Visited a facilities company that leases and services cleaning machines in hotels. It wants a delivery robot for the same fleet, because night staff spend hours carrying meals and towels to rooms. It would take 3,000 a year.

- **Job:** finds its way alone, calls lifts by radio, and opens one of two lockable compartments once the guest has identified himself on a touch screen. Each compartment takes 10 kg and a 300 x 250 x 220 mm parcel. One must also keep two orders apart.
- **Building:** passes and turns round in a 700 mm gap. At most 520 wide, 620 deep and 1,200 mm high, 800 mm wide with doors open, and 55 kg empty. Runs at 0.8 m/s, climbs 7 degree ramps and crosses 10 mm lift sills. Fully loaded, it stops within 1 m down such a ramp.
- **Power:** 9 hours on a charge, 48 V. It parks on their dock, whose two sprung pins, 8 mm across, stand 60 mm apart, 70 mm in from the robot's tail, and press upward 20 mm above the floor. The dock gives 3 A; 15% to full may take 7 hours.
- **People:** a stop button cuts every drive without software, and the robot then stays put on a ramp. Staff must be able to push a stopped, switched-off or flat robot, and open it without power. A closing door presses a finger with 50 N at most. Expect 300 N of pull on a shut door, 100 N down on an open one, 250 N on the top and 200 N on the stop button.
- **Hygiene:** spills stay out of the electronics. Compartments are disinfected between runs, without staff and without harm to guests.
- **Service:** one technician with hand tools, in a back room.
- **Cost:** 3,500 euro to build.

We build service equipment. We have no welding bay, and a mould with moving cores needs a good reason.

# The design

## What the ramp, the sill and the gap ask

I take 48 kg empty, so 68 kg loaded.

- Ramp: 68 x 9.81 x sin 7° = 81.3 N, or 81.3 x 0.085 / 2 = 3.46 N m on each of two 170 mm wheels. Rolling drag brings that to about 4.3 N m, an estimate.
- Sill: about 180 N of thrust (estimate), so 180 x 0.085 / 2 = 7.7 N m a wheel, briefly.
- Energy: 9 h x 55 W = 495 Wh.
- Open doors: 800 mm less a 459 mm body leaves 170 mm a side.

## Main choices

| Question | Chosen | Rejected, and why |
|---|---|---|
| Drive wheels | In the middle, with four castors; turning circle about 600 mm | At the tail, 176 mm back: the nose sweeps 176 + 275 = 451 mm, a 900 mm circle |
| Motors | Hub motors | Gear motors inboard: 47 mm is free between battery cradle and frame |
| Doors | Split leaves on four-bar linkages, about 730 mm wide when open | Plain hinges: a 270 mm leaf opened sideways gives 1,000 mm. Sliding leaves: two 16 mm leaves with 3 mm play take 38 mm of cabin width and need a track round the corner |
| Lidar | In a slot 203 to 233 mm up, scanning 270° | On the head: it looks over bags and feet |
| Frame | Bent sheet and sawn posts, screwed | Tube frame: needs welding |
| Disinfection | UV-C lamp in each shut cabin | Spray: needs refilling, and wets the goods |

## Keeping the wheels on the floor

Castors stand 176 mm ahead of and behind the axle. At the foot of a ramp a rigid middle wheel would hang by 176 x tan 3.5° = 10.8 mm. Each wheel therefore sits on a trailing arm and can drop 12.7 and rise 11.3 mm.

The spring gives 103 N at 152 mm from the pivot, and the wheel is at 110 mm: 103 x 152 / 110 = 142 N. With the weight of motor and arm that makes about 180 N a wheel.

The arm takes the motor's torque, so braking unloads the wheel. I put the pivot only 45 mm above the floor, which limits this to 45 / 110 = 0.41 N per newton. At a friction of 0.4 the tyres then bear 124 N, more than the brakes' 2 x 5 / 0.085 = 118 N. Down the ramp that leaves (118 - 81) / 68 = 0.54 m/s², and a stop takes 0.8² / (2 x 0.54) = 0.6 m.

The hub motors give 5 N m rated and 13 N m peak. Their spring-applied 5 N m brakes hold the ramp's 3.5 N m without power.

## Two cabins over a slot

The lidar sits 205 mm ahead of the axle and does not scan the quarter behind it. Everything that joins base and tower stands there: four spacers, two rear posts and the cable trunk. The front posts start above the slot and hang on the decks.

Decks lie at 265 and 590 mm. The cost aim decides that both levels use the same deck, liner and waist strip, so one liner mould serves both cabins. The liner's room is 390 x 300 mm at the mouth and about 382 x 292 at the back. A sheet divider slides into the lower one. The dished sill sends a spill out at the front. A 5 mm collar round the lidar's opening keeps it out of the base.

## Doors that step out, then aside

An arm, 108 mm between centres, carries the leaf on two pins, and a bowed link steers it. The arm turns 136° while the leaf turns 68°, so the leaf ends beside the flank.

- **Torque:** leaf and arm weigh under 1 kg, with their centre less than 0.2 m from the shaft. On a 7° slope that asks 1 x 9.81 x sin 7° x 0.2 = 0.24 N m. The worm motor gives 1.5 N m at 36°/s, so opening takes 3.8 s.
- **Fingers:** the motor current is limited to 2 N m, about 35 N at the meeting edge (estimate).
- **Forcing:** a tolerance ring slips at 2.5 N m, before the gears strip.
- **Bearings:** 100 N on the leaf's edge acts 186 mm from the shaft when the door is fully open, but about 240 mm when it has just left its opening. The bushes are 166 mm apart: 100 x 240 / 166 = 145 N each, or 145 / (8 x 5.5) = 3.3 MPa.
- **Lock:** an 8 mm spring bolt stands in each leaf. A 300 N pull puts about 440 N on it (estimate); at the upper edge of the leaf's keeper, 6.8 mm above the bolt's guide, that is 440 x 6.8 / 50 = 60 MPa. A solenoid draws it, or a cable from a knob behind the lower rear shell.

Foam strips close the meeting edges against ultraviolet light. Comparators let a lamp burn only while both angle sensors read shut, and its current also runs through both locks' door contacts.

## Pieces and how they are made

| Family | Material | Process, and what it asks |
|---|---|---|
| Bottom plate, channels, decks, head bracket, battery cradle and clamp | S355, zinc plated | Laser and brake; clinch nuts replace welded ones |
| Support plate, electronics sled | Aluminium 5052 | Laser; the sled is also bent |
| Front and rear posts | Aluminium 6063 | Sawn bar, drilled in jigs |
| Door arm | Aluminium 6063 | Own extrusion, sawn and reamed |
| Shafts, dogs, hubs, pins | Stainless 303 | Turned |
| Body shells, door skins | ABS, mostly painted | Moulded, 3 mm; bosses lie along the pull |
| Door panels, brow | ASA | Moulded; they see ultraviolet light |
| Liners, trays | UV-stabilised PP | Moulded; the liner alone has two slides, which save cutting 12,000 lock windows a year |
| Lenses, sensor pod, head band | PC | Moulded |
| Guide links | PA6-GF30 | Moulded |

At 3,000 a year moulds pay against vacuum-formed shells, which would need trimming and glued-in bosses. Stamping dies for the frame would not.

Bought: hub motors, dampers, castors, worm motors, locks, 48 V 12 Ah battery, computers, lidar, cameras, 10.1 inch touch display, lift radio and boards' components.

## Stopping without software

One contact of the stop button shuts the wheel driver's soft-start transistor. The other drops two relays: one feeds the wheel driver, the other the doors, locks and lamps. Either contact also parts the brakes from the driver, so they fall in. A separate switch lifts the brakes straight from the battery for pushing.

## Cables, assembly and service

The trunk rises behind the cabins, with a branch to each door board. No cable crosses a door joint: angle sensors sit on the fixed brackets and locks in the decks. Wheel leads have slack.

Build the base first, then decks and posts, neck, liners, door modules, side shells and head. The back stays open until last, so the plugs at the rear go in in sight. Computer, converter and power board come out on one sled behind four screws of the lower rear shell.

## Check against the brief

The changes asked for below aren't in the model yet; release waits for them.

- Size: met, 459 x 549 x 1,081 of 520 x 620 x 1,200 mm; about 730 of 800 mm with doors open.
- 700 mm gap: met, about 600 mm turning circle.
- Mass: met, 48 of 55 kg.
- Parcel and separate orders: met, 300 x 250 x 220 mm in a room 382 wide, 292 high and 276 deep; the divider comes out for the parcel. 10 kg a cabin: to be tested.
- 0.8 m/s: met (540°/s x 85 mm). Ramp: met, about 4.3 of 5 N m.
- Sill: to be tested forwards. 180 N on 2 x (180 + 0.41 x 90) = 434 N of wheel load asks a friction of 0.41, just over the 0.4 that the stop counts on. Springs of 115 N must bring 12 x 152 / 110 = 17 N more a wheel: 180 / 468 = 0.38. Missed backwards when loaded: the robot must turn on the spot first.
- Stop within 1 m: 0.6 m at a friction of 0.4; to be tested on polished stone.
- 9 hours: met by a new pack from full to empty, 576 / 55 = 10.5 h. A robot that returns to its dock at 15% has run 8.9 h, so it needs a 13 Ah pack: 0.85 x 624 / 55 = 9.6 h. The 55 W must still be measured, since 7% more would use up that margin. So would 7% of ageing: the pack must be sized for what it holds when worn, within the 7 h of charging.
- Dock: fits, with contacts 60 mm apart, 70 mm in from the tail and 20 mm up. Charging takes about 5.6 h (6.1 with 13 Ah) by estimate; to be tested.
- Stop button and holding on a ramp: met; holding needs a friction of 0.25.
- Pushing: met, but missed if the battery is out or its protection has cut off; then the brakes stay on. The brake switch needs a small reserve pack of its own.
- Opening without power: missed for staff, since it takes tools: the lower rear shell's four screws must come out first. A knob then draws each bolt, and the leaf is pulled open against its slipping ring. The knobs must move behind a flap to which staff have a key, with a suction cup beside them: once the gap between the doors is filled, a shut upper leaf offers no other hold.
- Finger force, strength under the four hand loads, ultraviolet dose and leakage, spills, navigation, lift calls and guest identification: to be tested.
- Service: met for the electronics. Missed for the battery: it comes out downward after the skirt, so the 48 kg robot must first be raised or laid down, which takes a lifting table or a second person. It must slide out at the back instead; skirt, rear contact strip, bottom plate, battery clamp, wheel driver, electronics sled and the charging contacts' leads have to be reworked for that.
- Cost: not costed; pieces, bought units and assembly must be added up against the 3,500 euro before release. Shared decks and liners, one drive channel for both sides, and one arm, link and bracket for all doors serve it.

Still open: an empty robot nods by about 5 to 6° in a full stop (estimate). Over the front castors, 154 mm ahead of the axle, 5° lifts the axle by 154 x tan 5° = 13.5 mm, more than a wheel can drop, so the tyres lose the floor. The wider castor stance must cure that; nod and stop have to be worked out again with it and the 115 N springs. The lock supplier must still confirm 3 N of pull.

Not accepted: about 75 N at the head topples it sideways, and about as much forwards (estimates). So a steady 200 N on the stop button would tip it over unless someone holds it, and so would 300 N on a shut upper door. The contact strips lead the body only ahead and behind. The stop button must face up on top of the head, inside the castors' stance. The 24 mm gap between lower and upper doors must be filled flush, so that fingers find no hold, and by a strip of its own, since the shared waist strip also stands behind the lower leaves; the pull left to a hand has to be tested. The castors must stand further apart, as far as 520 mm of width, the 700 mm gap and the rear posts allow, in a larger skirt whose strips then lead the flanks too. The wheels' travel must grow with that for the ramp, and the charging contacts must stay 70 mm in from the tail. What push at the head it then bears has to be tested. It won't bear 300 N on an upper door: even castors at the edge of the allowed 620 mm hold an empty robot only to about 471 x 0.31 / 0.76 = 192 N. The buyer must be asked whether doors without a hold answer that load.

design.py (build123d, millimetres) builds the pieces and their assembly, and ends with product, the parts list, where each made piece names the folder of its shop programs. Part 1 of 5:

FILE: design.py
"""Hotel delivery robot: two cabins behind four plug doors, on a sprung two-wheel base. The front is -y."""
import collections
import functools
import math

from build123d import *


# ---- Skin
WALL = 3
SEAM = 1  # between fixed shells
GAP = 3  # round the doors
BOND = 0.1  # adhesive line
DRAFT = 0.75
SHUT_OFF = 3.5  # lean of the edges along which a mould's halves close on each other
ROOT_R = 1  # at the foot of lugs and collars
WELL_FLOOR = 2.5  # under a screw's head
FLANK = 110  # the flanks are straight this far ahead of and behind the axle
# height, half width, reach of the front, reach of the back
BODY = [(70, 219, 264, 264), (135, 226, 268, 268), (200, 229, 269, 269), (270, 229.5, 268.5, 269), (350, 229.5, 267, 269),
        (440, 229.5, 264.5, 269), (530, 229.5, 261.5, 269), (620, 229.5, 257.5, 269), (710, 229.5, 251.5, 269),
        (790, 228, 244, 269), (860, 223, 235, 268.5), (920, 214, 222, 268), (980, 204, 207, 267)]
SKIRT = [(25, 218, 264, 264), (84, 222.5, 266, 266)]
SKIRT_BOLT_Z, SKIRT_BOLTS = 58, [(70, -260), (210, -190), (210, 190), (90, 260)]  # on the skirt's wall
SHELL_FOOT = 85
SLOT_LOW, SLOT_HIGH, SLOT_END = 203, 233, 25  # lidar slot
DOOR_SPANS = ((SLOT_HIGH, 565), (589, 938))
MOUTH = -118  # front edge of side shells and liners
DOOR_KNEE, DOOR_CORNER = 858, -168  # above the knee the upper door's edge slants forward
REAR_SPLIT = 590
REAR_SEAM = (200, 222)  # side and rear shells meet on the diagonal through here
SHOULDER = [(848, 232, 130, 280), (897, 190, 130, 212)]
SHOULDER_R, BASE_R = 10, 5  # blends on the shoulder's edge, and on the rim of the base and its scoops
JAMB_BEVEL = 1.8  # along the side shells' front edges
SWEEP_Y, SWEEP_R, SWEEP_ANGLE = 3, 50, 54  # the shoulder sweeps up toward the band
HEAD_FOOT, HEAD_TOP, SKY_CAMERA_Y = 940, 1080, 88
SCREEN_TILT = 26
SCREEN = Plane((0, -68, 1025)).rotated((SCREEN_TILT, 0, 0))
FACE_W, FACE_H, FACE_R, FACE_T = 360, 230, 80, 2
PICTURE_W, PICTURE_H = 217, 136  # of a 10.1 inch panel, 16:10
DISPLAY, TAPE_T = (230, 150, 12), 0.5
BAND_TILT, BAND_H, NECK_LEAN, NECK_FOOT = 20, 21, 23, 882
BAND = Plane((0, 0, 1002)).rotated((BAND_TILT, 0, 0))
NAPE = Plane((0, 174, 1005)).rotated((NECK_LEAN - 90, 0, 0))  # back of the neck: z points out, y down
# rings of the head: for nose and tail the plane, the half width, and where the curve starts and ends
NECK_LOW = ((Plane.XY.offset(860), 203, -110, -135), (Plane.XY.offset(860), 202, 115, 236))
NECK_TOP = ((BAND.offset(-BAND_H), 194, -125, -150), (BAND.offset(-BAND_H), 184, 37, 163))
BAND_TOP = ((BAND, 206.5, -125, -155), (BAND, 191, 37, 171))
HEAD_RIM = ((BAND, 208, -117, -238), (BAND, 193, 37, 173))
HEAD_KNEE = ((SCREEN, 201, -47, -166), (Plane((0, 0, 1058)).rotated((12, 0, 0)), 192, 0, 143))
HEAD_FLAT = ((SCREEN, 186, -53, -121), (SCREEN, 185, 53, 122))
STOP_WELL, STOP_DEPTH, STOP_FLOOR, STOP_PANEL_HOLE = 52, 24, 2, 22.3  # panel hole of a 22 mm control, IEC 60947-5-1
TONGUE_T, TONGUE_H, TONGUE_R = 2, 4, 0.75  # on the neck, inside the band
SPEAKERS, SPEAKER_SEAT, GRILLE_PITCH = [(-95, 42), (95, 42)], -24, 8
POD_W, POD_H, POD_Z, POD_BACK, POD_TIP = 172, 60, 932, -190, -250
EYE_W, EYE_H, FLOOR_EYE = 80, 13, (-226, 912)  # the cameras' slots; rear and upper edge of the lower one
VENT_X, VENT_Z, VENT_PITCH = 126, (519, 779), 5.6
HATCH_Z, HATCH_W, HATCH_R, HATCH_FLOOR = 373, 92, 36, 252
SONAR_X, SONAR_Z, SONAR_D = (97, 123), 141, 16
BASE_RISE, BASE_TOE = 3, 3.5  # the base shell's cavity leaves forward and this many degrees up, and its flanks toe in
BASE_PULL = (0, -math.cos(math.radians(BASE_RISE)), math.sin(math.radians(BASE_RISE)))
LIDAR_Y, LIDAR_COLLAR, LIDAR_GATE = -205, (2.4, 5), 76  # the collar's wall and height; half the width of the cut-out at the base shell's rear edge
SCOOP = [(40, -296), (48, -262), (92, -239), (138, -234), (160, -296)]  # floor of the right scoop
SCOOP_Z, SCOOP_LEAN = 166, 40
SCOOP_R = 3  # where a scoop's slope meets its floor
CHARGE_SOCKET, HATCH_MAGNETS = (-18, HATCH_Z), [(0, HATCH_Z - 30), (0, HATCH_Z + 30)]
SWITCHES = {"Main switch": (18, HATCH_Z + 11), "Brake switch": (18, HATCH_Z - 11)}
CORNER = Plane((0, 0, 0), (1, 1, 0), (1, -1, 0))  # faces the right front corner
LENS = [(-80, 72), (-20, 67), (38, 70), (38, 84), (-20, 84), (-80, 80)]  # ends at the skirt's rim, so that the shells come off
LAMP_SPOT, LAMP_HOLE = (-45, 79), 5.1
STRIP_Z, STRIP_T = (30, 48), 10  # contact strips: they switch at 2 of squeeze, and lead the shells by 5.5 ahead and behind, the two ways that it drives

# ---- Standard parts in sheet
CLINCH_HOLE = {3: 4.2, 4: 5.4, 5: 6.4}  # for self-clinching nuts and standoffs
GROMMETS = {"Base": (25, 15, 30, 3), "Wire": (10, 7, 14, 2), "Trunk": (25, 19, 31, 2)}  # hole, bore, flange, panel
WIRE_OVAL = 12  # the wire grommet is this much longer than wide, and passes a four-pole JST XH plug beside the other leads

# ---- Base
PLATE_Z, PLATE_T = 70, 3
PLATE_TOP = PLATE_Z + PLATE_T
SUPPORT_TOP, SUPPORT_T = SLOT_LOW - WALL, 4
SUPPORT_Z = SUPPORT_TOP - SUPPORT_T
WHEEL_D, WHEEL_W, WHEEL_X = 170, 45, 185
CASTORS = [(146, -176), (146, 176)]
WEB_X, CHANNEL_T, CHANNEL_HALF = 127, 3, 138
CHANNEL_BOLTS = [(109, y) for y in (-129, -50, 50, 129)]
PIN_D, PIN_PLAY, PIN_L, PIN_SPIGOT, PIN_THREAD, COLLAR_D, COLLAR_T = 10, 0.02, 21, 2.6, 13, 18, 2
SWING_T, THRUST_T, SWING_PLAY = 12, 1.5, 0.2
SWING_RANGE = (-6.5, 6)  # the wheel drops 12.7 and rises 11.3; foot and crest of a 7 degree ramp ask 10.7
SWING_X = WEB_X + COLLAR_T + 1
SWING_OUT = SWING_X + SWING_T
AXLE, PIVOT, STOP_PIN, DAMPER_FOOT, DAMPER_HEAD = (0, WHEEL_D / 2), (-110, 45), (-55, 95), (42, 83), (42, 178)  # y, z
BUFFER_D, BUFFER_BORE, BUFFER_L, PIN_WASHER = 16, 9.7, 16, (17, 6.4, 3)
SWING_THROAT = (-98, 82)  # middle of the hollow by which the arm passes the bottom plate's edge
CHEEK_X, CHEEK_T, CHEEK_SHIFT, CHEEK_BOLTS = SWING_OUT + THRUST_T + SWING_PLAY, 4, 1.5, [(18, -7), (18, 7)]  # from the cheek's face and the pivot
DAMPER_X, DAMPER_L, DAMPER_RANGE = SWING_OUT + 6, DAMPER_HEAD[1] - DAMPER_FOOT[1], (-18, 17)
SPRING_WIRE, SPRING_D, SPRING_COILS, SPRING_FITTED, SPRING_FREE, SPRING_SEAT = 2.4, 22, 10, 64, 87, 20  # 103 N, which puts 180 N on the wheel at rest
# The arm takes the motor's torque, so its pivot lies low: a newton of thrust adds only 45 / 110 N to the wheel's load, and one of braking takes that off.
# At a friction of 0.4 the braked tyres bear 124 N, more than the brakes' 118 N. 68 kg stop in 0.6 m down a 7 degree ramp, and stand there down to a friction of 0.25.
# A 10 mm sill asks about 180 N on 435 N of wheel load, and 7.7 N m of each motor. The robot turns on the spot, and takes sills forward.
BATTERY, BATTERY_SOCKET, CRADLE_T = (150, 260, 75), (-30, 123), 1.5
BATTERY_Z, CRADLE_BOLTS = PLATE_Z - CRADLE_T, [(89, -100), (89, 100)]
BATTERY_PAD, BATTERY_PAD_X, BATTERY_PAD_SQUEEZE = (15, 200, 5), 62, 1.5  # firm closed-cell foam of 50 kPa
CLAMP_DEPTH = BATTERY[2] / 2 + BATTERY_PAD[2] - BATTERY_PAD_SQUEEZE
TAB_W, TAB_L, TAB_PLAY = 14, 17, 0.25  # the skirt's tabs on the bottom plate
CONTACTS, CONTACT_PITCH, CONTACT_WINDOW, LARGE_WASHER = [(30, 205)], 44, 20, (12, 4.3, 1)  # at 1 N m a washer bears on the skirt with 13 MPa
RING_TAG, RING_BARREL, SPRING_WASHER = (8, 4.3, 0.75), (6.5, 3, 5), (7.6, 4.1, 0.9)  # the barrel's distance from the screw, its foot and its length
PLUG_HOLE, SCOOP_WINDOW = 10, (16, 6.6)  # the hole passes a two-pole JST XH or a three-pole PH plug, the window a three-pole XH
DRIVER_AT, DRIVER, SOCKET_PITCH = (0, 194), (90, 130, 32), 18  # it lies across, with its sockets toward the flanks
SUPPORT_BACK, SLED_T, SLED_FRONT, SLED_BOLTS, SLED_GUIDES = 180, 2, 66, [(122, 212)], [(75, 84)]
SLED_TOP, SLED_EAR, SLED_HALF, SLED_TAIL = SUPPORT_TOP + SLED_T, 108, 135, 224
APRON_HALF, APRON_FOOT, APRON_Y = 90, 109, SUPPORT_BACK + SLED_T
COMPUTER_AT, COMPUTER = (48, 135), (100, 90, 34)
CONVERTER_AT, CONVERTER = (-66, 143), (60, 74, 32)
BOARD_T, STANDOFF_L = 1.6, 10
POWER_BOARD, POWER_HOLES = (170, 80), [(x, y) for x in (-80, 0, 80) for y in (-35, 35)]
POWER_SEAT = Plane((0, APRON_Y + STANDOFF_L, 152), (-1, 0, 0), (0, 1, 0))  # upright, with its plugs toward the back
POWER_PLUGS = {"battery": (72, 6), "wheel driver": (24, -18), "converter": (64, 31), "charging socket": (40, 31), "main switch": (14, 31), "stop button": (-16, 31),
               "computer": (-36, 31), "lower cabin": (-62, 31), "upper cabin": (-70, 17), "head": (-62, 4), "base": (-70, -9), "driver bus": (-74, -22), "charging contacts": (-16, -27),
               "brake switch": (76, -22), "right brake": (-52, -33), "left brake": (-42, -33)}
BASE_BOARD, BASE_HOLES = (100, 80), [(x, y) for x in (-45, 45) for y in (-35, 35)]
BASE_SEAT = Plane((83, -186, PLATE_Z + STANDOFF_L))
BASE_PLUGS = {"sonar": [(x, -34) for x in (11, 33, -11, -33)], "scoop": [(-44, -6), (-44, -19)], "strip": [(-44, 7), (-44, 19)],
              "lamp": [(44, 20), (-10, 34), (-34, 34), (-22, 34)], "trunk": [(18, 34)]}
BASE_BOLTS = [(185, -75), (88, -128)]  # in the open part of the lidar slot
SPACERS = [(38, -105), (180, 60)]
LIDAR_Z, LIDAR_PITCH, LIDAR_BOLTS = 158, 36, [(14, -124)]
SKIRT_HOLES = [(0, -175), (82, 152)]

# ---- Frame
LEVELS, HEAD_DECK, DECK_T = (265, 590), 915, 2  # tops of the decks
DECK_X, DECK_DROP, DECK_BOLT = 200, 24, -12
WIRE_HOLE, TRUNK_CLIP = (30, -14), (65, -14)  # x and z on a deck's rear flange
FRONT_POST, FRONT_POST_Y, FRONT_POST_Z = (15, 20), -107, (237, 850)
POST_FACE = DECK_X + FRONT_POST[0]
REAR_POST, REAR_POST_X, REAR_POST_Y, REAR_POST_TOP = 20, 175, 205, 852
DECK_BACK, POST_BACK = REAR_POST_Y - REAR_POST / 2, REAR_POST_Y + REAR_POST / 2
HEAD_LEG_BOLTS, LEG_SINK, HEAD_BACK_BOLT = (822, 842), 6.8, 838
LOWER_SHELL_Z, SIDE_SHELL_Z = (335, 565), (150, 530, 820)
SIDE_PEG_Z, SIDE_CLEAT = (283, 545), (195, -103, 930)
JAMB_SCREW_Z, JAMB_HOLE = (60, 183), 4.5  # over each deck, two screws draw a side shell's front edge to the post
JAMB_HEIGHTS = [z + h for z in LEVELS for h in JAMB_SCREW_Z]
RIB_T, RIB_X, RIB_Y, RIB_Z = 1.5, 214.5, (-86, 150), (240, 850)  # a side shell's ribs: one stands behind the post, the others run back from it
PEG_HOLE, PEG_L, PEG_SLOT, SHELL_HOLE = 7, 8, 10, 6  # a side shell's upper peg stands in a hole, its lower in a slot; its screws float
WAIST, SILL = (225, 253, 253), (225.5, 254.5, 254.5)  # outlines of the trays under the decks, and of the liners' sills, which overhang them
TRAY_WALL, TRAY_BOLTS, BELLY_BOLTS = 2, [(75, -205), (155, -170)], [(140, -100), (184, -35)]
PAD, PAD_AT = (30, 250, 4), (105, 20)
BROW_BOLTS, POD_BOLTS, NECK_BOLTS, TRUNK_HOLE = [(135, -165)], [(45, -179)], [(52, 122), (52, 160)], (0, 135)
BROW_LIP, BROW_LIP_Z = (220, 1.5), 888  # hangs behind the pod, and keeps the UV lamp off the gap round it
BRACKET_T, BRACKET_DEPTH, BRACKET_BOLTS = 1.5, FACE_T + TAPE_T + DISPLAY[2], [(90, -158), (90, 36)]
HEAD_BOLTS, DISPLAY_BOLTS = [(152, -42), (152, 42)], [(60, -68), (60, 68)]  # in the screen's plane
NECK_BOSS, POD_BOSS = (24, 60, -STOP_DEPTH - STOP_FLOOR), (58, -233, 939)
CAMERA_PITCH, CAMERA_PLUG, LENS_PITCH = 72, 14, 28
CAMERA_KNEE, CAMERA_DIP = -216, 50  # the lower camera looks 21 to 79 degrees down, at the floor from 135 ahead of the contact strip
USB_SLOT = (13.5, 7.5)  # passes the 12.35 x 6.5 overmould of a USB-C plug
TABLET_AT, TABLET = (0, -62), (130, 90, 24)
RADIO_AT, RADIO = (-95, 82), (80, 55, 24)
ANTENNA_AT, ANTENNA = (20, 955), (80, 15, 1)  # y and z inside the neck's flanks, clear of the steel deck and bracket

# ---- Cabins; heights count from the deck
CABIN_W, CABIN_H, CABIN_R, CABIN_BACK, LINER_WALL = 390, 300, 40, 170, 2.5
SILL_HALF = 170  # at the mouth
CABIN_FLOOR, LINER_BACK = PAD[2] + LINER_WALL, CABIN_BACK + LINER_WALL
LINER_BOLT_Z, FAN_AT, LINER_SEAT = (40, 128, 215), (128, 170), LINER_BACK + 7
UPPER_SHELL_Z = [LEVELS[1] + h for h in LINER_BOLT_Z[::2]]  # these screws of the upper liner go on into the rear shell
LINER_SCREW_Z = [[z + h for h in LINER_BOLT_Z if z + h not in UPPER_SHELL_Z] for z in LEVELS]
DOOR_BOARD, DOOR_HOLES, DOOR_BOARD_Z = (100, 70), [(x, y) for x in (-45, 45) for y in (-30, 30)], 110
DOOR_PLUGS = {"motor": (30, -27), "sensor": (30, 27), "fan": (43, 14), "lock": (43, 0), "lamp": (0, 27), "trunk": (0, -27)}
UV_Z, UV_PITCH, UV_LEAD = 262, 200, 60
WIRE_NOTCH, DRIVER_HOLE = (34, 5), 8.5  # plugs pass over the mouth's frame in the notch
DIVIDER_T, DIVIDER_FRONT, TRAY, TRAY_AT = 4, -238, (150, 320, 25), (84, -12)

# ---- Four-bar of the right door, shut
HINGE, LEAF_PIN, LINK_POST, LINK_PIN = (203, -135), (120, -204), (168, -75), (45, -200)
DOOR_SWING = 136  # of the arm; the leaf turns 68
DOOR_AJAR = 10  # of the arm, where the keeper has left the bolt
ARM_Z, ARM_H, ARM_HUB, ARM_EYE, END_PLAY = 138, 160, 16, 12, 0.3
LEAF_PIN_D, LEAF_PIN_L, LEAF_PIN_SEAT, PORT_STOCK = 4.95, 32, 20, 0.8  # the arm's ports are extruded this much under size
LUG_FACE = ARM_H / 2 + END_PLAY + 1  # from the arm's middle, behind a bush's flange
HINGE_T, HINGE_BOLT, LUG_T, LUG_RIM, LUG_SEAT = 3, 60, 3.6, 5, 7
LINK_TOP, LINK_EYE, LINK_BOW = 283, 5.8, 20
LINK_POST_AF, LINK_POST_L, LINK_THREAD = 17, 40, 10
LINK_NUT_AF, LINK_NUT_L, LINK_NUT_D = 10, 9, 7.04  # its spigot is pressed into the leaf's lug
PANEL_DEPTH, PANEL_WALL, PANEL_X, PANEL_TOPS = 16, 2.5, (2.1, 191), (557.5, 897)
SKIN_PEGS, SKIN_PEG_D, SKIN_SOCKET_H = [(70, 60), (70, 250)], 4, 5  # x and z
SEAL_T = (3.5, 4)  # soft foam of 4 kPa on each meeting edge, which the shut leaves squeeze by 28 to 41%
SEAL_SPANS = ((LEVELS[0] + 5, DOOR_SPANS[0][1]), (LEVELS[1] + 9, PANEL_TOPS[1]))  # as far as the UV lamp sees the meeting edges
TOP_STRIP, TOP_STRIP_X, TOP_STRIP_W, TOP_STRIP_T = (212, 221.5, 221.5), (5, 180), 8, 5  # foam along the top of an upper leaf's panel
HUB_Z, HUB_H, HUB_D, HUB_PLAY, HUB_SCREW = 1, 19, 14, 0.03, 6
SHAFT_D, SHAFT_Z, TANG, TANG_H, TANG_PLAY = 7.95, (33, 226), 4, 6, 0.05
DISC_Z, TANG_FLAT, TANG_LEAD = (15, 29.4), 11, 30  # beyond its flat, the dog's tang tapers at this angle
DOG_Z, DOG_BORE, DOG_DEPTH, RING_L = (24, 44), 9.5, 12, 10
SLIP_TORQUE = 2.5  # N m
SHAFT_MAGNET, SENSOR, SENSOR_PITCH = (6, 2.5), (20, 18, 9), 10
SENSOR_Z, SENSOR_HOLE = SHAFT_Z[1] + SHAFT_MAGNET[1] + 1.5, 3.2
LOCK_AT, LOCK_TURN = (28, -226), 45  # by the meeting edge, and turned to face the keeper as the four-bar brings it in
LOCK_BODY, LOCK_PITCH, LOCK_FLANGE, LOCK_NOSE, LOCK_NOTCH = (22, 16, 26), 32, 2, (13, 10), (12, 6)
LOCK_WINDOW, LOCK_COVER_LIP, LOCK_COVER_GRIP, LOCK_MAGNET = (46, 26), (2, 1), 0.2, 11  # the magnet lies this far ahead of the bolt
RELEASE_AT, RELEASE_HOLE, RELEASE_L = (140, -14), 8.2, (10, 12)  # x and z on a deck's rear flange; the sleeve's length behind and ahead of its face
BOLT_D, BOLT_TOP, BOLT_STROKE, KEEPER_Z, KEEPER_HOLE = 8, 17.5, 7, 15, 9

# ---- Door motor, as sold
WORM_BOX_L = 46  # gearbox length
WORM_BOX_W = 32  # gearbox width
WORM_BOX_H = 25  # gearbox height
WORM_END = 14.5  # from the shaft to the gearbox's far end
WORM_MOTOR = 24.4  # motor diameter
WORM_MOTOR_L = 31  # motor length
WORM_SHAFT = 6  # output shaft's diameter
WORM_OUT = 14  # shaft beyond the mounting face
WORM_FLAT = 5.5  # shaft across its flat
WORM_FLAT_L = 11  # length of the flat
WORM_BACK = 0  # shaft beyond the other side (0 = one shaft end)
WORM_BOSS = 10  # diameter of the bush round the shaft
WORM_BOSS_H = 0.8  # height of that bush
WORM_HX = 33  # fixing holes, along the gearbox
WORM_HY = 18  # fixing holes, across
WORM_SCREW = 3  # fixing thread, metric coarse
WORM_DEEP = 5  # depth of the thread

# ---- Castor, as sold
CASTOR_D = 50  # wheel diameter
CASTOR_W = 18  # tread width
CASTOR_H = 70  # height from the floor to the head's top
CASTOR_OFF = 22  # axle's distance from the swivel axis
CASTOR_HEAD = 36  # swivel head diameter
CASTOR_CUP = 4  # height of the head's fixed cup
CASTOR_T = 2  # sheet thickness of the fork
CASTOR_KING = 12  # diameter of the king pin
CASTOR_STEM = 10  # stem diameter, 0 for a bolt hole
CASTOR_STEML = 15  # stem length above the head, 0 for a bolt hole
CASTOR_HUB = 22  # room between the fork's legs, the hub's length
CASTOR_AXLE = 6  # axle diameter

# ---- Stop button, as sold
STOP_BUTTON_D = 22  # threaded body in the hole
STOP_BUTTON_COLLAR = 29.5  # collar diameter
STOP_BUTTON_COLLAR_H = 11  # collar height
STOP_BUTTON_HEAD = 30  # mushroom head diameter
STOP_BUTTON_HEAD_H = 19  # head height
STOP_BUTTON_RISE = 39  # head's top above the panel, without a key
STOP_BUTTON_TRAVEL = 5  # travel to the latch
STOP_BUTTON_PANEL = 2  # panel thickness that it is drawn for
STOP_BUTTON_MAX_PANEL = 5  # thickest panel
STOP_BUTTON_NUT = 29  # fixing ring diameter
STOP_BUTTON_NUT_H = 6  # fixing ring height
STOP_BUTTON_DEEP = 47  # depth behind the panel's front, without solder tabs
STOP_BUTTON_BLOCK_W = 10  # width of one contact block
STOP_BUTTON_BLOCK_L = 38  # length of the contact blocks
STOP_BUTTON_BLOCKS = 2  # contact blocks side by side
STOP_BUTTON_SCREW = 5.5  # head of a terminal screw, turned from behind (0: solder tabs)

# ---- Fan, as sold
FAN_S = 40  # side of the square frame
FAN_T = 10  # depth of the frame
FAN_P = 32  # pitch of the four screw holes
FAN_HOLE = 3.5  # screw hole
FAN_FL = 5  # thickness of each of the two flanges
FAN_BORE = 37.4  # air duct's inner diameter
FAN_HUB = 21  # rotor hub's diameter
FAN_BLADES = 7  # blades
FAN_ARMS = 3  # struts that hold the motor
FAN_ARM = 2  # depth of the struts
FAN_WIRE = 1.2  # lead's outer diameter

# ---- Loudspeaker, as sold
SPEAKER_W = 52  # frame's width, both ways
SPEAKER_DEEP = 32  # depth behind the flange
SPEAKER_CUT = 48  # cut-out
SPEAKER_PITCH = 42  # between the screw holes, both ways
SPEAKER_HOLE = 3.4  # screw hole
SPEAKER_TRAY = 18  # basket depth
SPEAKER_MAG = 40  # magnet diameter
SPEAKER_MAG_T = 8  # magnet thickness
SPEAKER_MAG_ID = 20  # magnet's hole
SPEAKER_PLATE = 3  # thickness of each steel plate at the magnet

# ---- Cable clip, as sold
CLIP_D = 13  # diameter of the cable or bundle that it holds
CLIP_W = 12  # width of the band
CLIP_T = 1.4  # thickness of the band
CLIP_BEND = 1  # inner radius of the upper leg's bend
CLIP_HOLE = 5.3  # screw hole
CLIP_HX = 14.5  # from the cable's axis to the screw
CLIP_END = 20.5  # from the cable's axis to the legs' end


# ---- Shapes that many pieces share
UP, DOWN, AHEAD, BEHIND = (0, 0, 1), (0, 0, -1), (0, -1, 0), (0, 1, 0)
ON_BASE, HANGING = (Align.CENTER, Align.CENTER, Align.MIN), (Align.CENTER, Align.CENTER, Align.MAX)


def sin(degrees):
    return math.sin(math.radians(degrees))


def cos(degrees):
    return math.cos(math.radians(degrees))


def tan(degrees):
    return math.tan(math.radians(degrees))


def at(point, z_dir=UP, x_dir=None):
    return Plane(origin=point, x_dir=x_dir, z_dir=z_dir).location


def across(y):
    """An upright plane at y that faces the front: sketches on it are in x and z."""
    return Plane.XZ.offset(-y)


def both(points):
    """The points and their mirror images on the left."""
    return [(side * p[0], *p[1:]) for side in (1, -1) for p in points]


def block(x=(-400, 400), y=(-400, 400), z=(0, 1200)):
    return Solid.make_box(x[1] - x[0], y[1] - y[0], z[1] - z[0], Plane((x[0], y[0], z[0])))


def prism(plane, corners, length):
    return Solid.extrude(Face(Wire.make_polygon([plane.from_local_coords(c) for c in corners])), plane.z_dir * length)


def peg(place, d, length, draft=DRAFT):
    """A cone from place along its z, that widens by the draft: a boss from its tip, or a cored hole from its floor."""
    return Solid.make_cone(d / 2, d / 2 + length * tan(draft), length, Plane(place)) if draft else Solid.make_cylinder(d / 2, length, Plane(place))


def bow(plane, half, start, end):
    """Control points of the full curve that closes the body in front and behind."""
    return [plane.from_local_coords((half * u, start + (end - start) * v)) for u, v in ((1, 0), (1, 1.32), (0.33, 0.94), (-0.33, 0.94), (-1, 1.32), (-1, 0))]


def ring(sizes, inset=0, sink=0):
    (front, w0, a0, b0), (back, w1, a1, b1) = sizes
    return bow(front.offset(-sink), w0 - inset, a0, b0 + inset) + bow(back.offset(-sink), inset - w1, a1, b1 - inset)


def blend(first, second, share):
    return [p + (q - p) * share for p, q in zip(first, second)]


def closed(points):
    nose, tail = Edge.make_bezier(*points[:6]), Edge.make_bezier(*points[6:])
    return Wire([nose, Edge.make_line(nose @ 1, tail @ 0), tail, Edge.make_line(tail @ 1, nose @ 0)])


def outline(z, half, front, rear, inset=0, toe=0):
    """The body in plan. toe narrows it toward the front, for a shell that leaves its mould that way."""
    level = Plane.XY.offset(z)
    return closed(ring(((level, half - toe, -FLANK, -front), (level, half, FLANK, rear)), inset))


def between(*wires):
    return Solid.make_loft(wires, ruled=True)


@functools.cache
def hull(inset=0, toe=0):
    return Solid.make_loft([outline(*row, inset, toe) for row in BODY])


@functools.cache
def neck_hull(inset=0):
    low, top = ring(NECK_LOW, inset), ring(NECK_TOP, inset)
    return between(closed(low), closed([BAND.offset(5).intersect(Axis(p, q - p)) for p, q in zip(low, top)]))


def skirt_outline(z, inset):
    share = (z - SKIRT[0][0]) / (SKIRT[1][0] - SKIRT[0][0])
    return outline(*[a + (b - a) * share for a, b in zip(*SKIRT)], inset)


def skirt_hull(inset, low, high):
    return between(skirt_outline(low, inset), skirt_outline(high, inset))


@functools.cache
def recess(depth=0):
    """All that lies above the bevelled shoulder, which runs round the back and sweeps up at the flanks."""
    drop, top, split = 1.45 * depth, 1150, 80
    (low, wide, *_), (high, narrow, *_) = SHOULDER

    def profile(x, floor):
        centre, r = Vector(x, SWEEP_Y, high + SWEEP_R), high + SWEEP_R - floor + drop
        start, middle, end = [centre + Vector(0, -sin(a), -cos(a)) * r for a in (0, SWEEP_ANGLE / 2, SWEEP_ANGLE)]
        corners = [end, (x, end.Y - (top - end.Z) / tan(SWEEP_ANGLE), top), (x, split, top), (x, split, start.Z), start]
        return Wire([Edge.make_three_point_arc(start, middle, end), *[Edge.make_line(p, q) for p, q in zip(corners, corners[1:])]])
    with BuildPart() as room:
        add(block((-wide + 1, wide - 1), (split, 400), (low - drop + 3, top)))
        add(between(*[outline(z - drop, *rest) for z, *rest in SHOULDER]), mode=Mode.SUBTRACT)
        add(between(profile(-wide, low), profile(-narrow, high), profile(narrow, high), profile(wide, low)))
    return room.part


def shouldered(inset):
    with BuildPart() as body:
        add(hull(inset))
        add(recess(inset), mode=Mode.SUBTRACT)
        fillet([e for e in body.edges(Select.NEW) if e.center().Z < BODY[-1][0] - 1], SHOULDER_R - inset)
    return body.part


@functools.cache
def jacket():
    """The wall of the body with its shoulder, from which side and rear shells are cut."""
    return shouldered(0) - shouldered(WALL) - neck_hull(-0.4)


def behind_seam(shift, low=0, high=1200):
    """The wedge of the rear shells."""
    x, y = REAR_SEAM[0], REAR_SEAM[1] + shift
    return prism(Plane.XY.offset(low), [(x - 90, y - 90), (x + 150, y + 150), (-x - 150, y + 150), (90 - x, y - 90)], high - low)


def above_band(height=0):
    return prism(BAND.offset(height), [(-400, -600), (400, -600), (400, 300), (-400, 300)], 300)


def perforation(pitch, rings):
    """Centres of a round patch of holes."""
    return [(0, 0)] + [(n * pitch * cos(60 * k / n), n * pitch * sin(60 * k / n)) for n in range(1, rings + 1) for k in range(6 * n)]


@functools.cache
def crown(inset=0):
    """The dome of the head, from its rim to the flat of the screen."""
    rim, knee, flat = ring(HEAD_RIM, inset, inset / 6), ring(HEAD_KNEE, inset, inset), ring(HEAD_FLAT, inset / 2, inset)
    return Solid.make_loft([closed(blend(blend(rim, knee, k / 6), blend(knee, flat, k / 6), k / 6)) for k in range(7)])


def scoop(side, grow=0):
    """A dip in the front of the base."""
    def rim(z):
        with BuildSketch(Plane.XY.offset(z)) as section:
            Polygon(*[(side * x, y) for x, y in SCOOP][::-side], align=None)
            offset(amount=2 + (z - SCOOP_Z) * tan(SCOOP_LEAN) + grow / cos(SCOOP_LEAN))
        return section.sketch.face().outer_wire()
    with BuildPart() as dip:
        add(between(rim(SCOOP_Z - grow), rim(SLOT_LOW + 5)))
        fillet(dip.faces().sort_by(Axis.Z)[0].edges(), SCOOP_R + grow)
    return dip.part


@functools.cache
def pod_hull(inset=0):
    with BuildPart() as pod:
        with BuildSketch(across(POD_BACK)):
            with Locations((0, POD_Z)):
                SlotOverall(POD_W - 2 * inset, POD_H - 2 * inset)
        extrude(amount=POD_BACK - POD_TIP - inset, taper=1)
        fillet(pod.faces().sort_by(Axis.Y)[0].edges(), 25 - inset)
    return pod.part


def pod_notch(play, deeper=0):
    with BuildPart() as notch:
        with BuildSketch(across(POD_BACK + play + deeper)):
            with Locations((0, POD_Z)):
                SlotOverall(POD_W + 2 * play, POD_H + 2 * play)
        extrude(amount=100)
    return notch.part


def pierce(shape, start, way):
    """Where a ray from inside leaves the shape, and the normal there."""
    hits = shape.find_intersection_points(Axis(start, way))
    return max(hits, key=lambda hit: hit[0].dot(Vector(way)))


@functools.cache
def scoop_eye():
    """The plane of the window on the right scoop's inner slope."""
    first, second = Vector(*SCOOP[1], SCOOP_Z), Vector(*SCOOP[2], SCOOP_Z)
    along = (second - first).normalized()
    inward = Vector(-along.Y, along.X)
    rise = 16
    return Plane((first + second) / 2 + inward * (2 + rise * tan(SCOOP_LEAN)) + Vector(0, 0, rise), along, Vector(0, 0, sin(SCOOP_LEAN)) - inward * cos(SCOOP_LEAN))


# ---- Features; each works on the piece that is being built
def bore(points, way, d, depth):
    add([Solid.make_cylinder(d / 2, depth, Plane(p, z_dir=way)) for p in points], mode=Mode.SUBTRACT)


def pierce_plate(points, d):
    bore([(x, y, -50) for x, y in points], UP, d, 1200)


def tap_blind(point, way, d, pitch, depth):
    bore([point], way, d, depth)
    bore([point], way, d - pitch, depth + 3 * pitch)


def screw_bosses(places, d, pilot, length, skin, wall=WALL, root=0):
    """Bosses, cored down to the wall. Each place is a boss's tip, with z toward the wall; skin gives the outer shape, less an inset."""
    add([peg(p, d, length, 0.6) & skin(wall / 2) for p in places])
    if root:
        fillet(edges(Select.NEW), root)
    add([peg(p, pilot, length, -0.6) & skin(wall - 0.5) for p in places], mode=Mode.SUBTRACT)


def screw_wells(places, head, hole, length, within=None):
    """Hollow bosses that sink a screw's head. Each place is a boss's tip, with z toward the wall."""
    add([peg(p, head + 4, length) & within if within else peg(p, head + 4, length) for p in places])
    fillet(edges(Select.NEW), ROOT_R)
    add([peg(p * Pos(0, 0, WELL_FLOOR), head, length) for p in places], mode=Mode.SUBTRACT)
    add([peg(p * Pos(0, 0, -1), hole, WELL_FLOOR + 2, 0) for p in places], mode=Mode.SUBTRACT)


def bend_axis(edge, angle, t):
    """Sheet is bent at an inside radius of its thickness."""
    return Axis(edge.origin + edge.z_dir * (2 * t if angle > 0 else -t), edge.x_dir * math.copysign(1, angle))


def edge_plane(sheet, start, end):
    a, b = sheet.from_local_coords(start), sheet.from_local_coords(end)
    return Plane((a + b) / 2, a - b, sheet.z_dir)


def after_bend(edge, angle, t):
    lift = 2 * t if angle > 0 else -t
    return Plane(edge.location * Pos(0, 0, lift) * Rot(angle, 0, 0) * Pos(0, 0, -lift))


def panel(plane, corners, t):
    add(prism(plane, corners, t))


def flange(sheet, start, end, angle, t, length=0):
    """Bends the sheet up at its edge from start to end (the sheet lies to the left) and adds a leg. Gives the leg's plane: y runs outward."""
    edge, half = edge_plane(sheet, start, end), math.dist(start, end) / 2
    cut = Face(Wire.make_polygon([edge.from_local_coords(p) for p in ((-half, 0, 0), (half, 0, 0), (half, 0, t), (-half, 0, t))]))
    add(Solid.revolve(cut, abs(angle), bend_axis(edge, angle, t)))
    leg = after_bend(edge, angle, t)
    if length:
        panel(leg, [(-half, 0), (half, 0), (half, length), (-half, length)], t)
    return leg


def symmetric(corners):
    """A closed outline from its right half."""
    return [*corners, *[(-x, y) for x, y in reversed(corners)]]


# ---- Outer shells, drawn where they stand on the robot
def side_ribs():
    (front, rear), (low, high) = RIB_Y, RIB_Z
    with BuildPart() as ribs:
        with BuildSketch(Plane.YZ.offset(RIB_X)):
            with Locations((front, (low + high) / 2)):
                Rectangle(RIB_T, high - low)
            with Locations(*[((front + rear) / 2, z) for z in JAMB_HEIGHTS]):
                Rectangle(rear - front, RIB_T)
        extrude(amount=15, taper=-DRAFT)
    return ribs.part


@functools.cache
def make_right_side_shell():
    r, room = PEG_HOLE / 2 - 0.1, BODY[4][1] - WALL - POST_FACE
    hollow_peg = turned([(1.7, -PEG_L), (2.5, -PEG_L), (r - 0.06, 2.5 - PEG_L), (r, 0), (4.2, 0), (4.35, room + 1.5), (0, room + 1.5), (0, room + 0.5), (1.45, room + 0.5)])
    with BuildPart() as shell:
        add(jacket())
        add(prism(Plane.YZ.offset(100), [(SLOT_END + SEAM, SHELL_FOOT), (300, SHELL_FOOT), (300, 1100), (DOOR_CORNER + 8, 1100), (DOOR_CORNER + 8, HEAD_FOOT),
                                         (DOOR_CORNER + 1, HEAD_FOOT - 2), (MOUTH, DOOR_KNEE), (MOUTH, SLOT_HIGH), (SLOT_END + SEAM, SLOT_HIGH)], 200), mode=Mode.INTERSECT)
        add([behind_seam(-SEAM), above_band(-SEAM / 2)], mode=Mode.SUBTRACT)
        jamb = [f for f in shell.faces().filter_by(GeomType.PLANE) if f.normal_at().Y < -0.8 and f.center().Y < 0 and f.center().Z < HEAD_DECK]
        outside = {e for f in shell.faces() if f.normal_at().X > 0.5 for e in f.edges()}
        chamfer([e for f in jamb for e in f.edges() if e in outside], JAMB_BEVEL)
        outward, rear_face = (1, 0, 0), REAR_POST_X + REAR_POST / 2
        screw_bosses([at((rear_face, REAR_POST_Y, z), outward) for z in SIDE_SHELL_Z] + [at(SIDE_CLEAT, outward)], 8.4, 3.4, 40, hull)
        screw_bosses([at((POST_FACE + HINGE_T, FRONT_POST_Y, z), outward) for z in JAMB_HEIGHTS], 7.4, 2.8, 15, hull)
        add(side_ribs() & hull(WALL / 2))
        add([at((POST_FACE, FRONT_POST_Y, z), outward) * hollow_peg for z in SIDE_PEG_Z])
    return shell.part


def make_left_side_shell():
    return mirror(make_right_side_shell(), Plane.YZ)


def rear_vents(z):
    """Hexagons of holes, each crossed by a bent web."""
    holes = [((k - 3 + abs(row) / 2) * VENT_PITCH, row * VENT_PITCH * sin(60)) for row in range(-3, 4) for k in range(7 - abs(row)) if k != 3]
    add([peg(at(p, BEHIND), 3, 30) for p in both([(VENT_X - u, 240, z + v) for u, v in holes])], mode=Mode.SUBTRACT)


def make_upper_rear_shell():
    with BuildPart() as shell:
        add(jacket())
        add(behind_seam(0, REAR_SPLIT), mode=Mode.INTERSECT)
        screw_bosses([at(p, BEHIND) for p in both([(REAR_POST_X, POST_BACK, z) for z in UPPER_SHELL_Z])], 8, 3.4, 40, hull)
        rear_vents(VENT_Z[1])
    return shell.part


def hatch(grow, start, length=30):
    """The shape of the service opening, from y = start outward."""
    with BuildPart() as room:
        for y in (start, start + length):
            wider = grow + (y - BODY[4][3]) * tan(1.5)
            with BuildSketch(across(y)):
                with Locations((0, HATCH_Z)):
                    RectangleRounded(HATCH_W + 2 * wider, HATCH_W + 2 * wider, HATCH_R + wider)
        loft(ruled=True)
        fillet(room.faces().sort_by(Axis.Y)[0].edges(), ROOT_R + grow)
    return room.part


def make_lower_rear_shell():
    with BuildPart() as shell:
        add(jacket())
        add(behind_seam(0, SHELL_FOOT, REAR_SPLIT - SEAM / 2), mode=Mode.INTERSECT)
        screw_wells([at(p, BEHIND) for p in both([(REAR_POST_X, POST_BACK, z) for z in LOWER_SHELL_Z])], 9.2, 5.5, 40, hull(WALL / 2))
        rear_vents(VENT_Z[0])
        add(hatch(2.5, HATCH_FLOOR - 2) & hull(WALL / 2))
        fillet(shell.edges(Select.NEW), WALL / 2)
        add(hatch(0, HATCH_FLOOR), mode=Mode.SUBTRACT)
        add([peg(at((x, HATCH_FLOOR - 5, z), BEHIND), 10, 4) for x, z in HATCH_MAGNETS])
        bore([(x, HATCH_FLOOR, z) for x, z in HATCH_MAGNETS], AHEAD, 6.1, 3)
        with BuildSketch(across(HATCH_FLOOR)):
            with Locations(CHARGE_SOCKET):
                Circle(4.1)
            with Locations(*SWITCHES.values()):
                Rectangle(19.2, 12.9)  # cut-out of a 21 x 15 rocker switch
        extrude(amount=2, mode=Mode.SUBTRACT)
    return shell.part


def make_service_cover():
    outside = BODY[4][3] + 1.5
    with BuildPart() as cover:
        with BuildSketch(across(outside)):
            with Locations((0, HATCH_Z)):
                RectangleRounded(HATCH_W - 1.2, HATCH_W - 1.2, HATCH_R - 0.6)
        extrude(amount=outside - HATCH_FLOOR, taper=1.5)
        add(hull(), mode=Mode.INTERSECT)
        add(hull(WALL), mode=Mode.SUBTRACT)
        posts = [at((x, HATCH_FLOOR, z), BEHIND) for x, z in HATCH_MAGNETS]
        feet = [at((x, HATCH_FLOOR, HATCH_Z), BEHIND) for x in (-38, 38)]
        screw_bosses(posts + feet, 8.5, 5, 25, hull)
        bore([p.position for p in posts], BEHIND, 6.1, 3)
        with BuildSketch(across(outside + 4)):  # finger notch
            with Locations((0, HATCH_Z + HATCH_W / 2)):
                SlotOverall(22, 8)
        extrude(amount=10, mode=Mode.SUBTRACT)
    return cover.part


def neck_grille():
    """Place and size of each hole: a round patch over each loudspeaker, and a band of finer holes between them."""
    band = [((k + row / 2) * GRILLE_PITCH, SPEAKERS[0][1] + row * GRILLE_PITCH * sin(60), 2) for row in (-1, 0, 1) for k in range(-8, 9) if abs(k + row / 2) <= 8]
    return band + [(u + i, v + j, 2.6) for u, v in SPEAKERS for i, j in perforation(5.8, 4)]


def stop_well(d, depth):
    """The stop button's cup, from depth under its floor outward."""
    with BuildPart() as cup:
        add(peg(NAPE.offset(-STOP_DEPTH - depth).location, d, 40, 6))
        fillet(cup.faces().sort_by(SortBy.AREA)[0].edges(), ROOT_R + depth)
    return cup.part


def make_neck():
    def top_ring(inset, height):
        return closed(ring(NECK_TOP, inset, -height))
    inside = WALL + BOND + TONGUE_T
    with BuildPart() as room:
        add(neck_hull(WALL))
        add(above_band(-BAND_H - TONGUE_T), mode=Mode.SUBTRACT)
        fillet(room.edges(Select.NEW), WALL / 2)
    with BuildPart() as neck:
        add(neck_hull())
        add(above_band(-BAND_H), mode=Mode.SUBTRACT)
        add(between(top_ring(WALL + BOND, -1), top_ring(WALL + BOND, TONGUE_H)))
        fillet(neck.edges(Select.NEW), TONGUE_R)
        add(room.part, mode=Mode.SUBTRACT)
        add(between(top_ring(inside, -TONGUE_T - 1), top_ring(inside, TONGUE_H + 1)), mode=Mode.SUBTRACT)
        toe = Vector(-22, NECK_FOOT)
        tip = toe + Vector(-cos(SWEEP_ANGLE), sin(SWEEP_ANGLE)) * 250
        add(prism(Plane.YZ.offset(-300), [(toe.X - 8, toe.Y), (300, NECK_FOOT), (300, tip.Y), (tip.X - 8, tip.Y)], 600), mode=Mode.INTERSECT)
        floor = NAPE.offset(-STOP_DEPTH)
        add(stop_well(STOP_WELL, STOP_FLOOR) & neck_hull(WALL / 2))
        fillet(neck.edges(Select.NEW), WALL / 2)
        add(stop_well(STOP_WELL - 5, 0), mode=Mode.SUBTRACT)
        bore([floor.origin], -NAPE.z_dir, STOP_PANEL_HOLE, STOP_FLOOR + 1)
        half = SPEAKER_PITCH / 2
        seats = [(u + i, v + j) for u, v in SPEAKERS for i in (-half, half) for j in (-half, half)]
        screw_bosses([NAPE.location * Pos(u, v, SPEAKER_SEAT) for u, v in seats], 5.8, 2.3, 25, neck_hull, root=WALL / 4)
        screw_bosses([NAPE.location * Pos(p) for p in both([NECK_BOSS])], 8, 3.4, 30, neck_hull, root=WALL / 4)
        add([peg(NAPE.location * Pos(u, v, -15), d, 20) for u, v, d in neck_grille()], mode=Mode.SUBTRACT)
    return neck.part


BAND_GATE = BAND.from_local_coords((0, BAND_TOP[1][3] - WALL - 0.5))  # on a pad inside the band, where the sprue's scar stands free in the head


def make_head_band():
    with BuildPart() as band:
        add(between(closed(ring(NECK_TOP)), closed(ring(BAND_TOP))))
        add(between(closed(ring(NECK_TOP, WALL)), closed(ring(BAND_TOP, WALL))), mode=Mode.SUBTRACT)
        add(between(closed(ring(NECK_TOP, WALL - TONGUE_R - 1, 1)), closed(ring(NECK_TOP, WALL + 1, -TONGUE_R - 1))), mode=Mode.SUBTRACT)  # a chamfer clears the tongue's root
        add(recess(-0.5), mode=Mode.INTERSECT)
        add(peg(at(BAND_GATE, -BAND.z_dir), WALL, BAND_H / 2) & between(closed(ring(NECK_TOP, WALL / 2)), closed(ring(BAND_TOP, WALL / 2))))
    return band.part


def make_head_shell():
    with BuildPart() as shell:
        add(crown())
        add(crown(WALL), mode=Mode.SUBTRACT)
        add(block(z=(HEAD_FOOT, HEAD_TOP)), mode=Mode.INTERSECT)
        with BuildSketch(SCREEN.offset(-FACE_T)):
            RectangleRounded(FACE_W + 4, FACE_H + 4, FACE_R + 2)
        extrude(amount=-WALL - TAPE_T)
        with BuildSketch(SCREEN.offset(-FACE_T - TAPE_T)):
            RectangleRounded(FACE_W + 0.8, FACE_H + 0.8, FACE_R + 0.4)
        extrude(amount=5, mode=Mode.SUBTRACT)
        with BuildSketch(SCREEN):
            RectangleRounded(DISPLAY[0] + 2, DISPLAY[1] + 2, 2)
        extrude(amount=-10, mode=Mode.SUBTRACT)
        tips, long = [SCREEN.location * Pos(u, v, -BRACKET_DEPTH) for u, v in both(HEAD_BOLTS)], DISPLAY[2] - WALL + 0.5
        add([peg(p, 7.4, long) for p in tips])
        add([peg(p, 2.8, long, -DRAFT) for p in tips], mode=Mode.SUBTRACT)
        add(pod_notch(0.5, 8), mode=Mode.SUBTRACT)
        add(peg(at((0, SKY_CAMERA_Y, HEAD_TOP - 2), SCREEN.z_dir) * Pos(0, 0, -12), 24, 24), mode=Mode.SUBTRACT)
    return shell.part


def make_screen_face():
    """One pane of glass over the display and its black border."""
    with BuildPart() as face:
        with BuildSketch():
            RectangleRounded(FACE_W, FACE_H, FACE_R)
        extrude(amount=FACE_T)
    return face.part


def make_screen_tape():
    """Black double-sided foam: it bonds the pane to the head shell and seals it to the display's rim."""
    with BuildPart() as tape:
        with BuildSketch():
            RectangleRounded(FACE_W, FACE_H, FACE_R)
            RectangleRounded(PICTURE_W + 2, PICTURE_H + 2, 1, mode=Mode.SUBTRACT)
        extrude(amount=TAPE_T)
    return tape.part


def make_screen_bond():
    """Clear adhesive fills the tape's window, so that no air lies over the touch sensor: with the pane it counts as 2.9 of glass."""
    with BuildPart() as film:
        Box(PICTURE_W + 1, PICTURE_H + 1, TAPE_T, align=ON_BASE)
    return film.part


def camera_planes():
    """The slanted and the upright leg of the camera bracket."""
    slant = after_bend(edge_plane(Plane.XY.offset(HEAD_DECK), (-1, CAMERA_KNEE), (1, CAMERA_KNEE)), 90 - CAMERA_DIP, BRACKET_T)
    run = (slant.origin.Y - POD_BOSS[1] - 2 * BRACKET_T * (1 - cos(CAMERA_DIP))) / sin(CAMERA_DIP)
    return slant, after_bend(edge_plane(slant, (1, run), (-1, run)), CAMERA_DIP, BRACKET_T), run


def camera_places():
    """The upper camera is turned over, so that the two plugs pass each other."""
    slant, upright, run = camera_planes()
    return [slant.location * Pos(0, run / 2) * Rot(0, 180, 0), upright.location * Pos(0, run / 2) * Rot(180, 0, 0)]


def make_sensor_pod():
    back, top = FLOOR_EYE
    with BuildPart() as pod:
        add(pod_hull())
        add(pod_hull(2.5), mode=Mode.SUBTRACT)
        screw_bosses([at(p, AHEAD) for p in both([POD_BOSS])], 5.8, 2.4, 30, pod_hull, 2.5)
        with BuildSketch(across(back)):  # each camera's whole field of 80 x 58 degrees is open
            with Locations((0, top - EYE_H)):
                RectangleRounded(EYE_W, 2 * EYE_H, 3)
            with Locations((0, camera_places()[1].position.Z)):
                RectangleRounded(EYE_W, EYE_H, 3)
        extrude(amount=back - POD_TIP + 1, taper=-1, mode=Mode.SUBTRACT)
    return pod.part

def base_body(inset):
    with BuildPart() as body:
        add(hull(inset, BASE_TOE))
        add(block(z=(SHELL_FOOT - inset, SLOT_LOW - inset)), mode=Mode.INTERSECT)
        add(block(y=(SLOT_END + inset, 400)), mode=Mode.SUBTRACT)
        add([scoop(1, inset), scoop(-1, inset)], mode=Mode.SUBTRACT)
        brinks = body.edges(Select.NEW).group_by(Axis.Z, tol_digits=2)[-1]
        walls = [f for f in body.faces() if f.bounding_box().size.Z > SCOOP_Z - SHELL_FOOT and f.center().Y < 0]
        fillet([e for f in walls for e in f.edges() if e.bounding_box().min.Z > SONAR_Z] + list(brinks), BASE_R - inset)
    return body.part


@functools.cache
def sonar_seats():
    """The back of each transducer. Its socket lies along the mould's pull, so it looks a little up, off the floor."""
    return [at(p, BASE_PULL) for p in both([(x, round(pierce(hull(0, BASE_TOE), (x, 0, SONAR_Z), AHEAD)[0].Y + 13), SONAR_Z) for x in SONAR_X])]


def lidar_way(grow=0):
    """The cut-out by which the base shell slides on round the lidar."""
    with BuildSketch() as way:
        with BuildLine():
            lean = math.degrees(math.atan2(LIDAR_GATE - 33, SLOT_END - LIDAR_Y))
            nose = CenterArc((0, LIDAR_Y), 32.5 + grow, 180 + lean, 180 - 2 * lean)
            run = (SLOT_END - (nose @ 1).Y) / cos(lean)
            Polyline(nose @ 1, nose @ 1 + nose % 1 * run, nose @ 0 - nose % 0 * run, nose @ 0)
        make_face()
    return way.sketch


def base_shell_moulding():
    with BuildPart() as shell:
        add(base_body(0))
        add(base_body(WALL), mode=Mode.SUBTRACT)
        extrude(Pos(0, 0, SLOT_LOW) * lidar_way(LIDAR_COLLAR[0]), amount=LIDAR_COLLAR[1], dir=UP)  # keeps a spill out of the base
        fillet([e for e in shell.edges(Select.LAST).group_by(Axis.Z)[0] if e.center().Y < SLOT_END - 1], ROOT_R)
        extrude(Pos(0, 0, SUPPORT_TOP - 1) * lidar_way(), amount=WALL + LIDAR_COLLAR[1] + 2, dir=UP, mode=Mode.SUBTRACT)
        add([peg(p, SONAR_D + 5, 20, 2) & hull(WALL / 2, BASE_TOE) for p in sonar_seats()])
        fillet(shell.edges(Select.NEW), ROOT_R)
        add([peg(p, SONAR_D + 0.1, 20, 1.5) for p in sonar_seats()], mode=Mode.SUBTRACT)
        eye = scoop_eye().origin
        with BuildSketch(Plane((0, eye.Y, eye.Z), (1, 0, 0), BASE_PULL).offset(-14)):
            with Locations(*both([(eye.X, 0)])):
                RectangleRounded(*SCOOP_WINDOW, 1)
        extrude(amount=24, taper=-1.5, mode=Mode.SUBTRACT)
    return shell.part


def make_base_shell():
    with BuildPart() as shell:
        add(base_shell_moulding())
        pierce_plate(both(BASE_BOLTS), 4.5)
    return shell.part


def skirt_moulding():
    low, high = SKIRT[0][0], SKIRT[1][0]
    with BuildPart() as room:
        add(skirt_hull(WALL, low + WALL, high + 1))
        fillet(room.faces().sort_by(Axis.Z)[0].edges(), 2)
    with BuildPart() as skirt:
        add(skirt_hull(0, low, high))
        fillet(skirt.faces().sort_by(Axis.Z)[0].edges(), 2 + WALL)
        add(room.part, mode=Mode.SUBTRACT)
        with BuildSketch(Plane.XY.offset(low)):
            with Locations(*both(CASTORS)):
                Circle(50)
            with Locations(*both([(WHEEL_X, 0)])):
                RectangleRounded(WHEEL_W + 6, 162, 6)
            with Locations(*both(CONTACTS)):
                Circle(CONTACT_WINDOW / 2)
                with GridLocations(0, CONTACT_PITCH, 1, 2):
                    Circle(2.25)
        extrude(amount=WALL, mode=Mode.SUBTRACT)
    return skirt.part


@functools.cache
def skirt_seats(inset=0):
    """Where each screw passes the skirt's wall, and the way out."""
    seats = [pierce(skirt_hull(0, SKIRT[0][0], SKIRT[1][0]), (0, 0, SKIRT_BOLT_Z), (x, y, 0)) for x, y in both(SKIRT_BOLTS)]
    return [(pierce(skirt_hull(inset, SKIRT[0][0], SKIRT[1][0]), p, way)[0], way) for p, way in seats]


@functools.cache
def lamp_seats(inset=0):
    """Where each corner lamp passes the skirt's wall, and the way out."""
    p, d = CORNER.from_local_coords(LAMP_SPOT), CORNER.z_dir
    seats = [pierce(skirt_hull(0, SKIRT[0][0], SKIRT[1][0]), (i * p.X, j * p.Y, p.Z), (i * d.X, j * d.Y, 0)) for i in (1, -1) for j in (1, -1)]
    return [(pierce(skirt_hull(inset, SKIRT[0][0], SKIRT[1][0]), p, way)[0], way) for p, way in seats]


def make_skirt():
    with BuildPart() as skirt:
        add(skirt_moulding())
        for p, way in lamp_seats():
            bore([p + way], -way, LAMP_HOLE, WALL + 3)
        for p, way in skirt_seats():
            bore([p + way], -way, 4.5, WALL + 3)
        for way in (AHEAD, BEHIND):  # leads of the contact strips
            bore([Vector(0, 0, sum(STRIP_Z) / 2) + Vector(way) * 250], way, PLUG_HOLE, 30)
    return skirt.part


@functools.cache
def make_right_corner_lens():
    with BuildPart() as lens:
        add(skirt_hull(-2 - BOND, 60, 100))
        add(prism(CORNER.offset(200), LENS, 150), mode=Mode.INTERSECT)
        add(skirt_hull(-BOND, 55, 105), mode=Mode.SUBTRACT)
    return lens.part


def make_left_corner_lens():
    return mirror(make_right_corner_lens(), Plane.YZ)


def tray_wall(sizes, low, high, floor):
    """A tray under the front of a deck, open to the back."""
    lean = (high - low) * tan(DRAFT)
    with BuildPart() as room:
        add(between(outline(low + floor, *sizes, lean + TRAY_WALL), outline(high + 1, *sizes, TRAY_WALL)))
        fillet(room.faces().sort_by(Axis.Z)[0].edges(), floor / 2)
    with BuildPart() as tray:
        add(between(outline(low, *sizes, lean), outline(high, *sizes)))
        fillet(tray.faces().sort_by(Axis.Z)[0].edges(), floor / 2 + TRAY_WALL)
        add(room.part, mode=Mode.SUBTRACT)
        split(bisect_by=Plane((0, MOUTH - SEAM, low)).rotated((90 + SHUT_OFF, 0, 0)))
    return tray.part


WAIST_DEPTH = WORM_BOX_H + 0.5 + TRAY_WALL


def make_waist_strip():
    """Covers the motors and locks under a deck, and slides out to the front. z = 0 is the deck's top."""
    with BuildPart() as strip:
        add(tray_wall(WAIST, -DECK_T - WAIST_DEPTH, PAD[2] - 0.5, TRAY_WALL))
        screw_wells([at((x, y, -DECK_T), DOWN) for x, y in both(TRAY_BOLTS)], 9, 4.5, WAIST_DEPTH - 1)
    return strip.part


def blind_wedge(z, shift):
    """The quarter behind the lidar that it does not scan."""
    return Wire.make_polygon([(x, y, z) for x, y in symmetric([(32 - 0.41 * shift, LIDAR_Y + 40 + shift), (272 - 1.41 * shift, LIDAR_Y + 280)])])


def make_belly_cover():
    """Back and roof of the lidar slot. It ends behind the door motors, so that they come out without it."""
    under, low, floor = LEVELS[0] - DECK_T, SLOT_LOW + 0.5, TRAY_WALL
    with BuildPart() as cover:
        add(prism(Plane.XY.offset(SLOT_HIGH), symmetric([(36, LIDAR_Y + 34), (95, MOUTH), (300, MOUTH), (300, LIDAR_Y + 280)]), floor))
        add(between(blind_wedge(low, 1), blind_wedge(SLOT_HIGH + 1, 0)))
        fillet([e for e in cover.edges(Select.NEW) if e.center().Y < 0], floor / 2)
        add(between(blind_wedge(low - 1, 1 + floor), blind_wedge(SLOT_HIGH + floor + 1, floor)), mode=Mode.SUBTRACT)
        fillet(cover.edges(Select.NEW).group_by(Axis.Z)[-1], 1.5 * floor)
        add(between(outline(low - 1, *BODY[2][1:], 5.5), outline(SLOT_HIGH + 5, *BODY[2][1:], 3.7)), mode=Mode.INTERSECT)
        add(prism(across(0), symmetric([(LIDAR_GATE + 6, low - 1), (LIDAR_GATE + 4, low + LIDAR_COLLAR[1])]), -LIDAR_Y), mode=Mode.SUBTRACT)  # the lidar's collar passes
        screw_wells([at((x, y, under), DOWN) for x, y in both(BELLY_BOLTS)], 9, 4.5, under - SLOT_HIGH - 1)
    return cover.part


def make_brow():
    under, r = HEAD_DECK - DECK_T, POD_H / 2 + 0.5
    with BuildPart() as brow:
        add(tray_wall((205, 211, 211), under - WELL_FLOOR, HEAD_FOOT - 0.5, WELL_FLOOR))
        with BuildSketch(across(POD_BACK + 0.5)):  # the notch for the pod opens upward
            with BuildLine():
                cheek = CenterArc(((POD_W - POD_H) / 2, POD_Z), r, -90, 90 - 2 * SHUT_OFF)
                top = cheek @ 1 + cheek % 1 * r
                Polyline(cheek @ 1, top, (0, top.Y))
                Line(cheek @ 0, (0, POD_Z - r))
                mirror(about=Plane.YZ)
            make_face()
        extrude(amount=POD_BACK - POD_TIP, mode=Mode.SUBTRACT)
        with BuildSketch(Plane((0, POD_BACK + 2.5, BROW_LIP_Z))):
            SlotOverall(*BROW_LIP)
        extrude(amount=under - 1 - BROW_LIP_Z, taper=-DRAFT)
        fillet(brow.edges(Select.NEW), BROW_LIP[1] / 2)
        pierce_plate(both(BROW_BOLTS), 4.5)
        pierce_plate(both(POD_BOLTS + BRACKET_BOLTS), 9)  # round the pod's nuts and the head's screws
    return brow.part


# ---- Door leaves: a skin, and an inner panel that is bonded to it and carries the lugs
@functools.cache
def skin_sockets(level):
    """The mouths of the two sockets inside a skin."""
    return [Plane(pierce(hull(WALL), (x, 0, LEVELS[level] + z), AHEAD)[0] + (0, SKIN_SOCKET_H), (1, 0, 0), AHEAD) for x, z in SKIN_PEGS]


@functools.cache
def door_skin(level):
    low, high = DOOR_SPANS[level]
    edge = [(MOUTH - GAP, DOOR_KNEE - 1), (DOOR_CORNER - GAP, high)] if level else [(MOUTH - GAP, high)]
    with BuildPart() as skin:
        add(hull())
        add(prism(Plane.YZ.offset(GAP / 2), [(-300, low), (MOUTH - GAP, low), *edge, (-300, high)], 300), mode=Mode.INTERSECT)
        add(hull(WALL), mode=Mode.SUBTRACT)
        if level:  # the leaf slides sideways as it leaves the pod
            add(pod_notch(GAP), mode=Mode.SUBTRACT)
        for seat, slot in zip(skin_sockets(level), (0, 3)):  # a hole and a slot take the panel's pegs
            for d, depth, taper, mode in ((SKIN_PEG_D + 2.6, SKIN_SOCKET_H + 1.5, -1, Mode.ADD), (SKIN_PEG_D + 0.25, SKIN_SOCKET_H + 0.2, 1, Mode.SUBTRACT)):
                with BuildSketch(seat):
                    SlotOverall(d + slot, d, rotation=90) if slot else Circle(d / 2)
                extrude(amount=depth, taper=taper, mode=mode)
    return skin.part


PANEL_FRONT = -275  # the panel's sides lean in by the draft from here
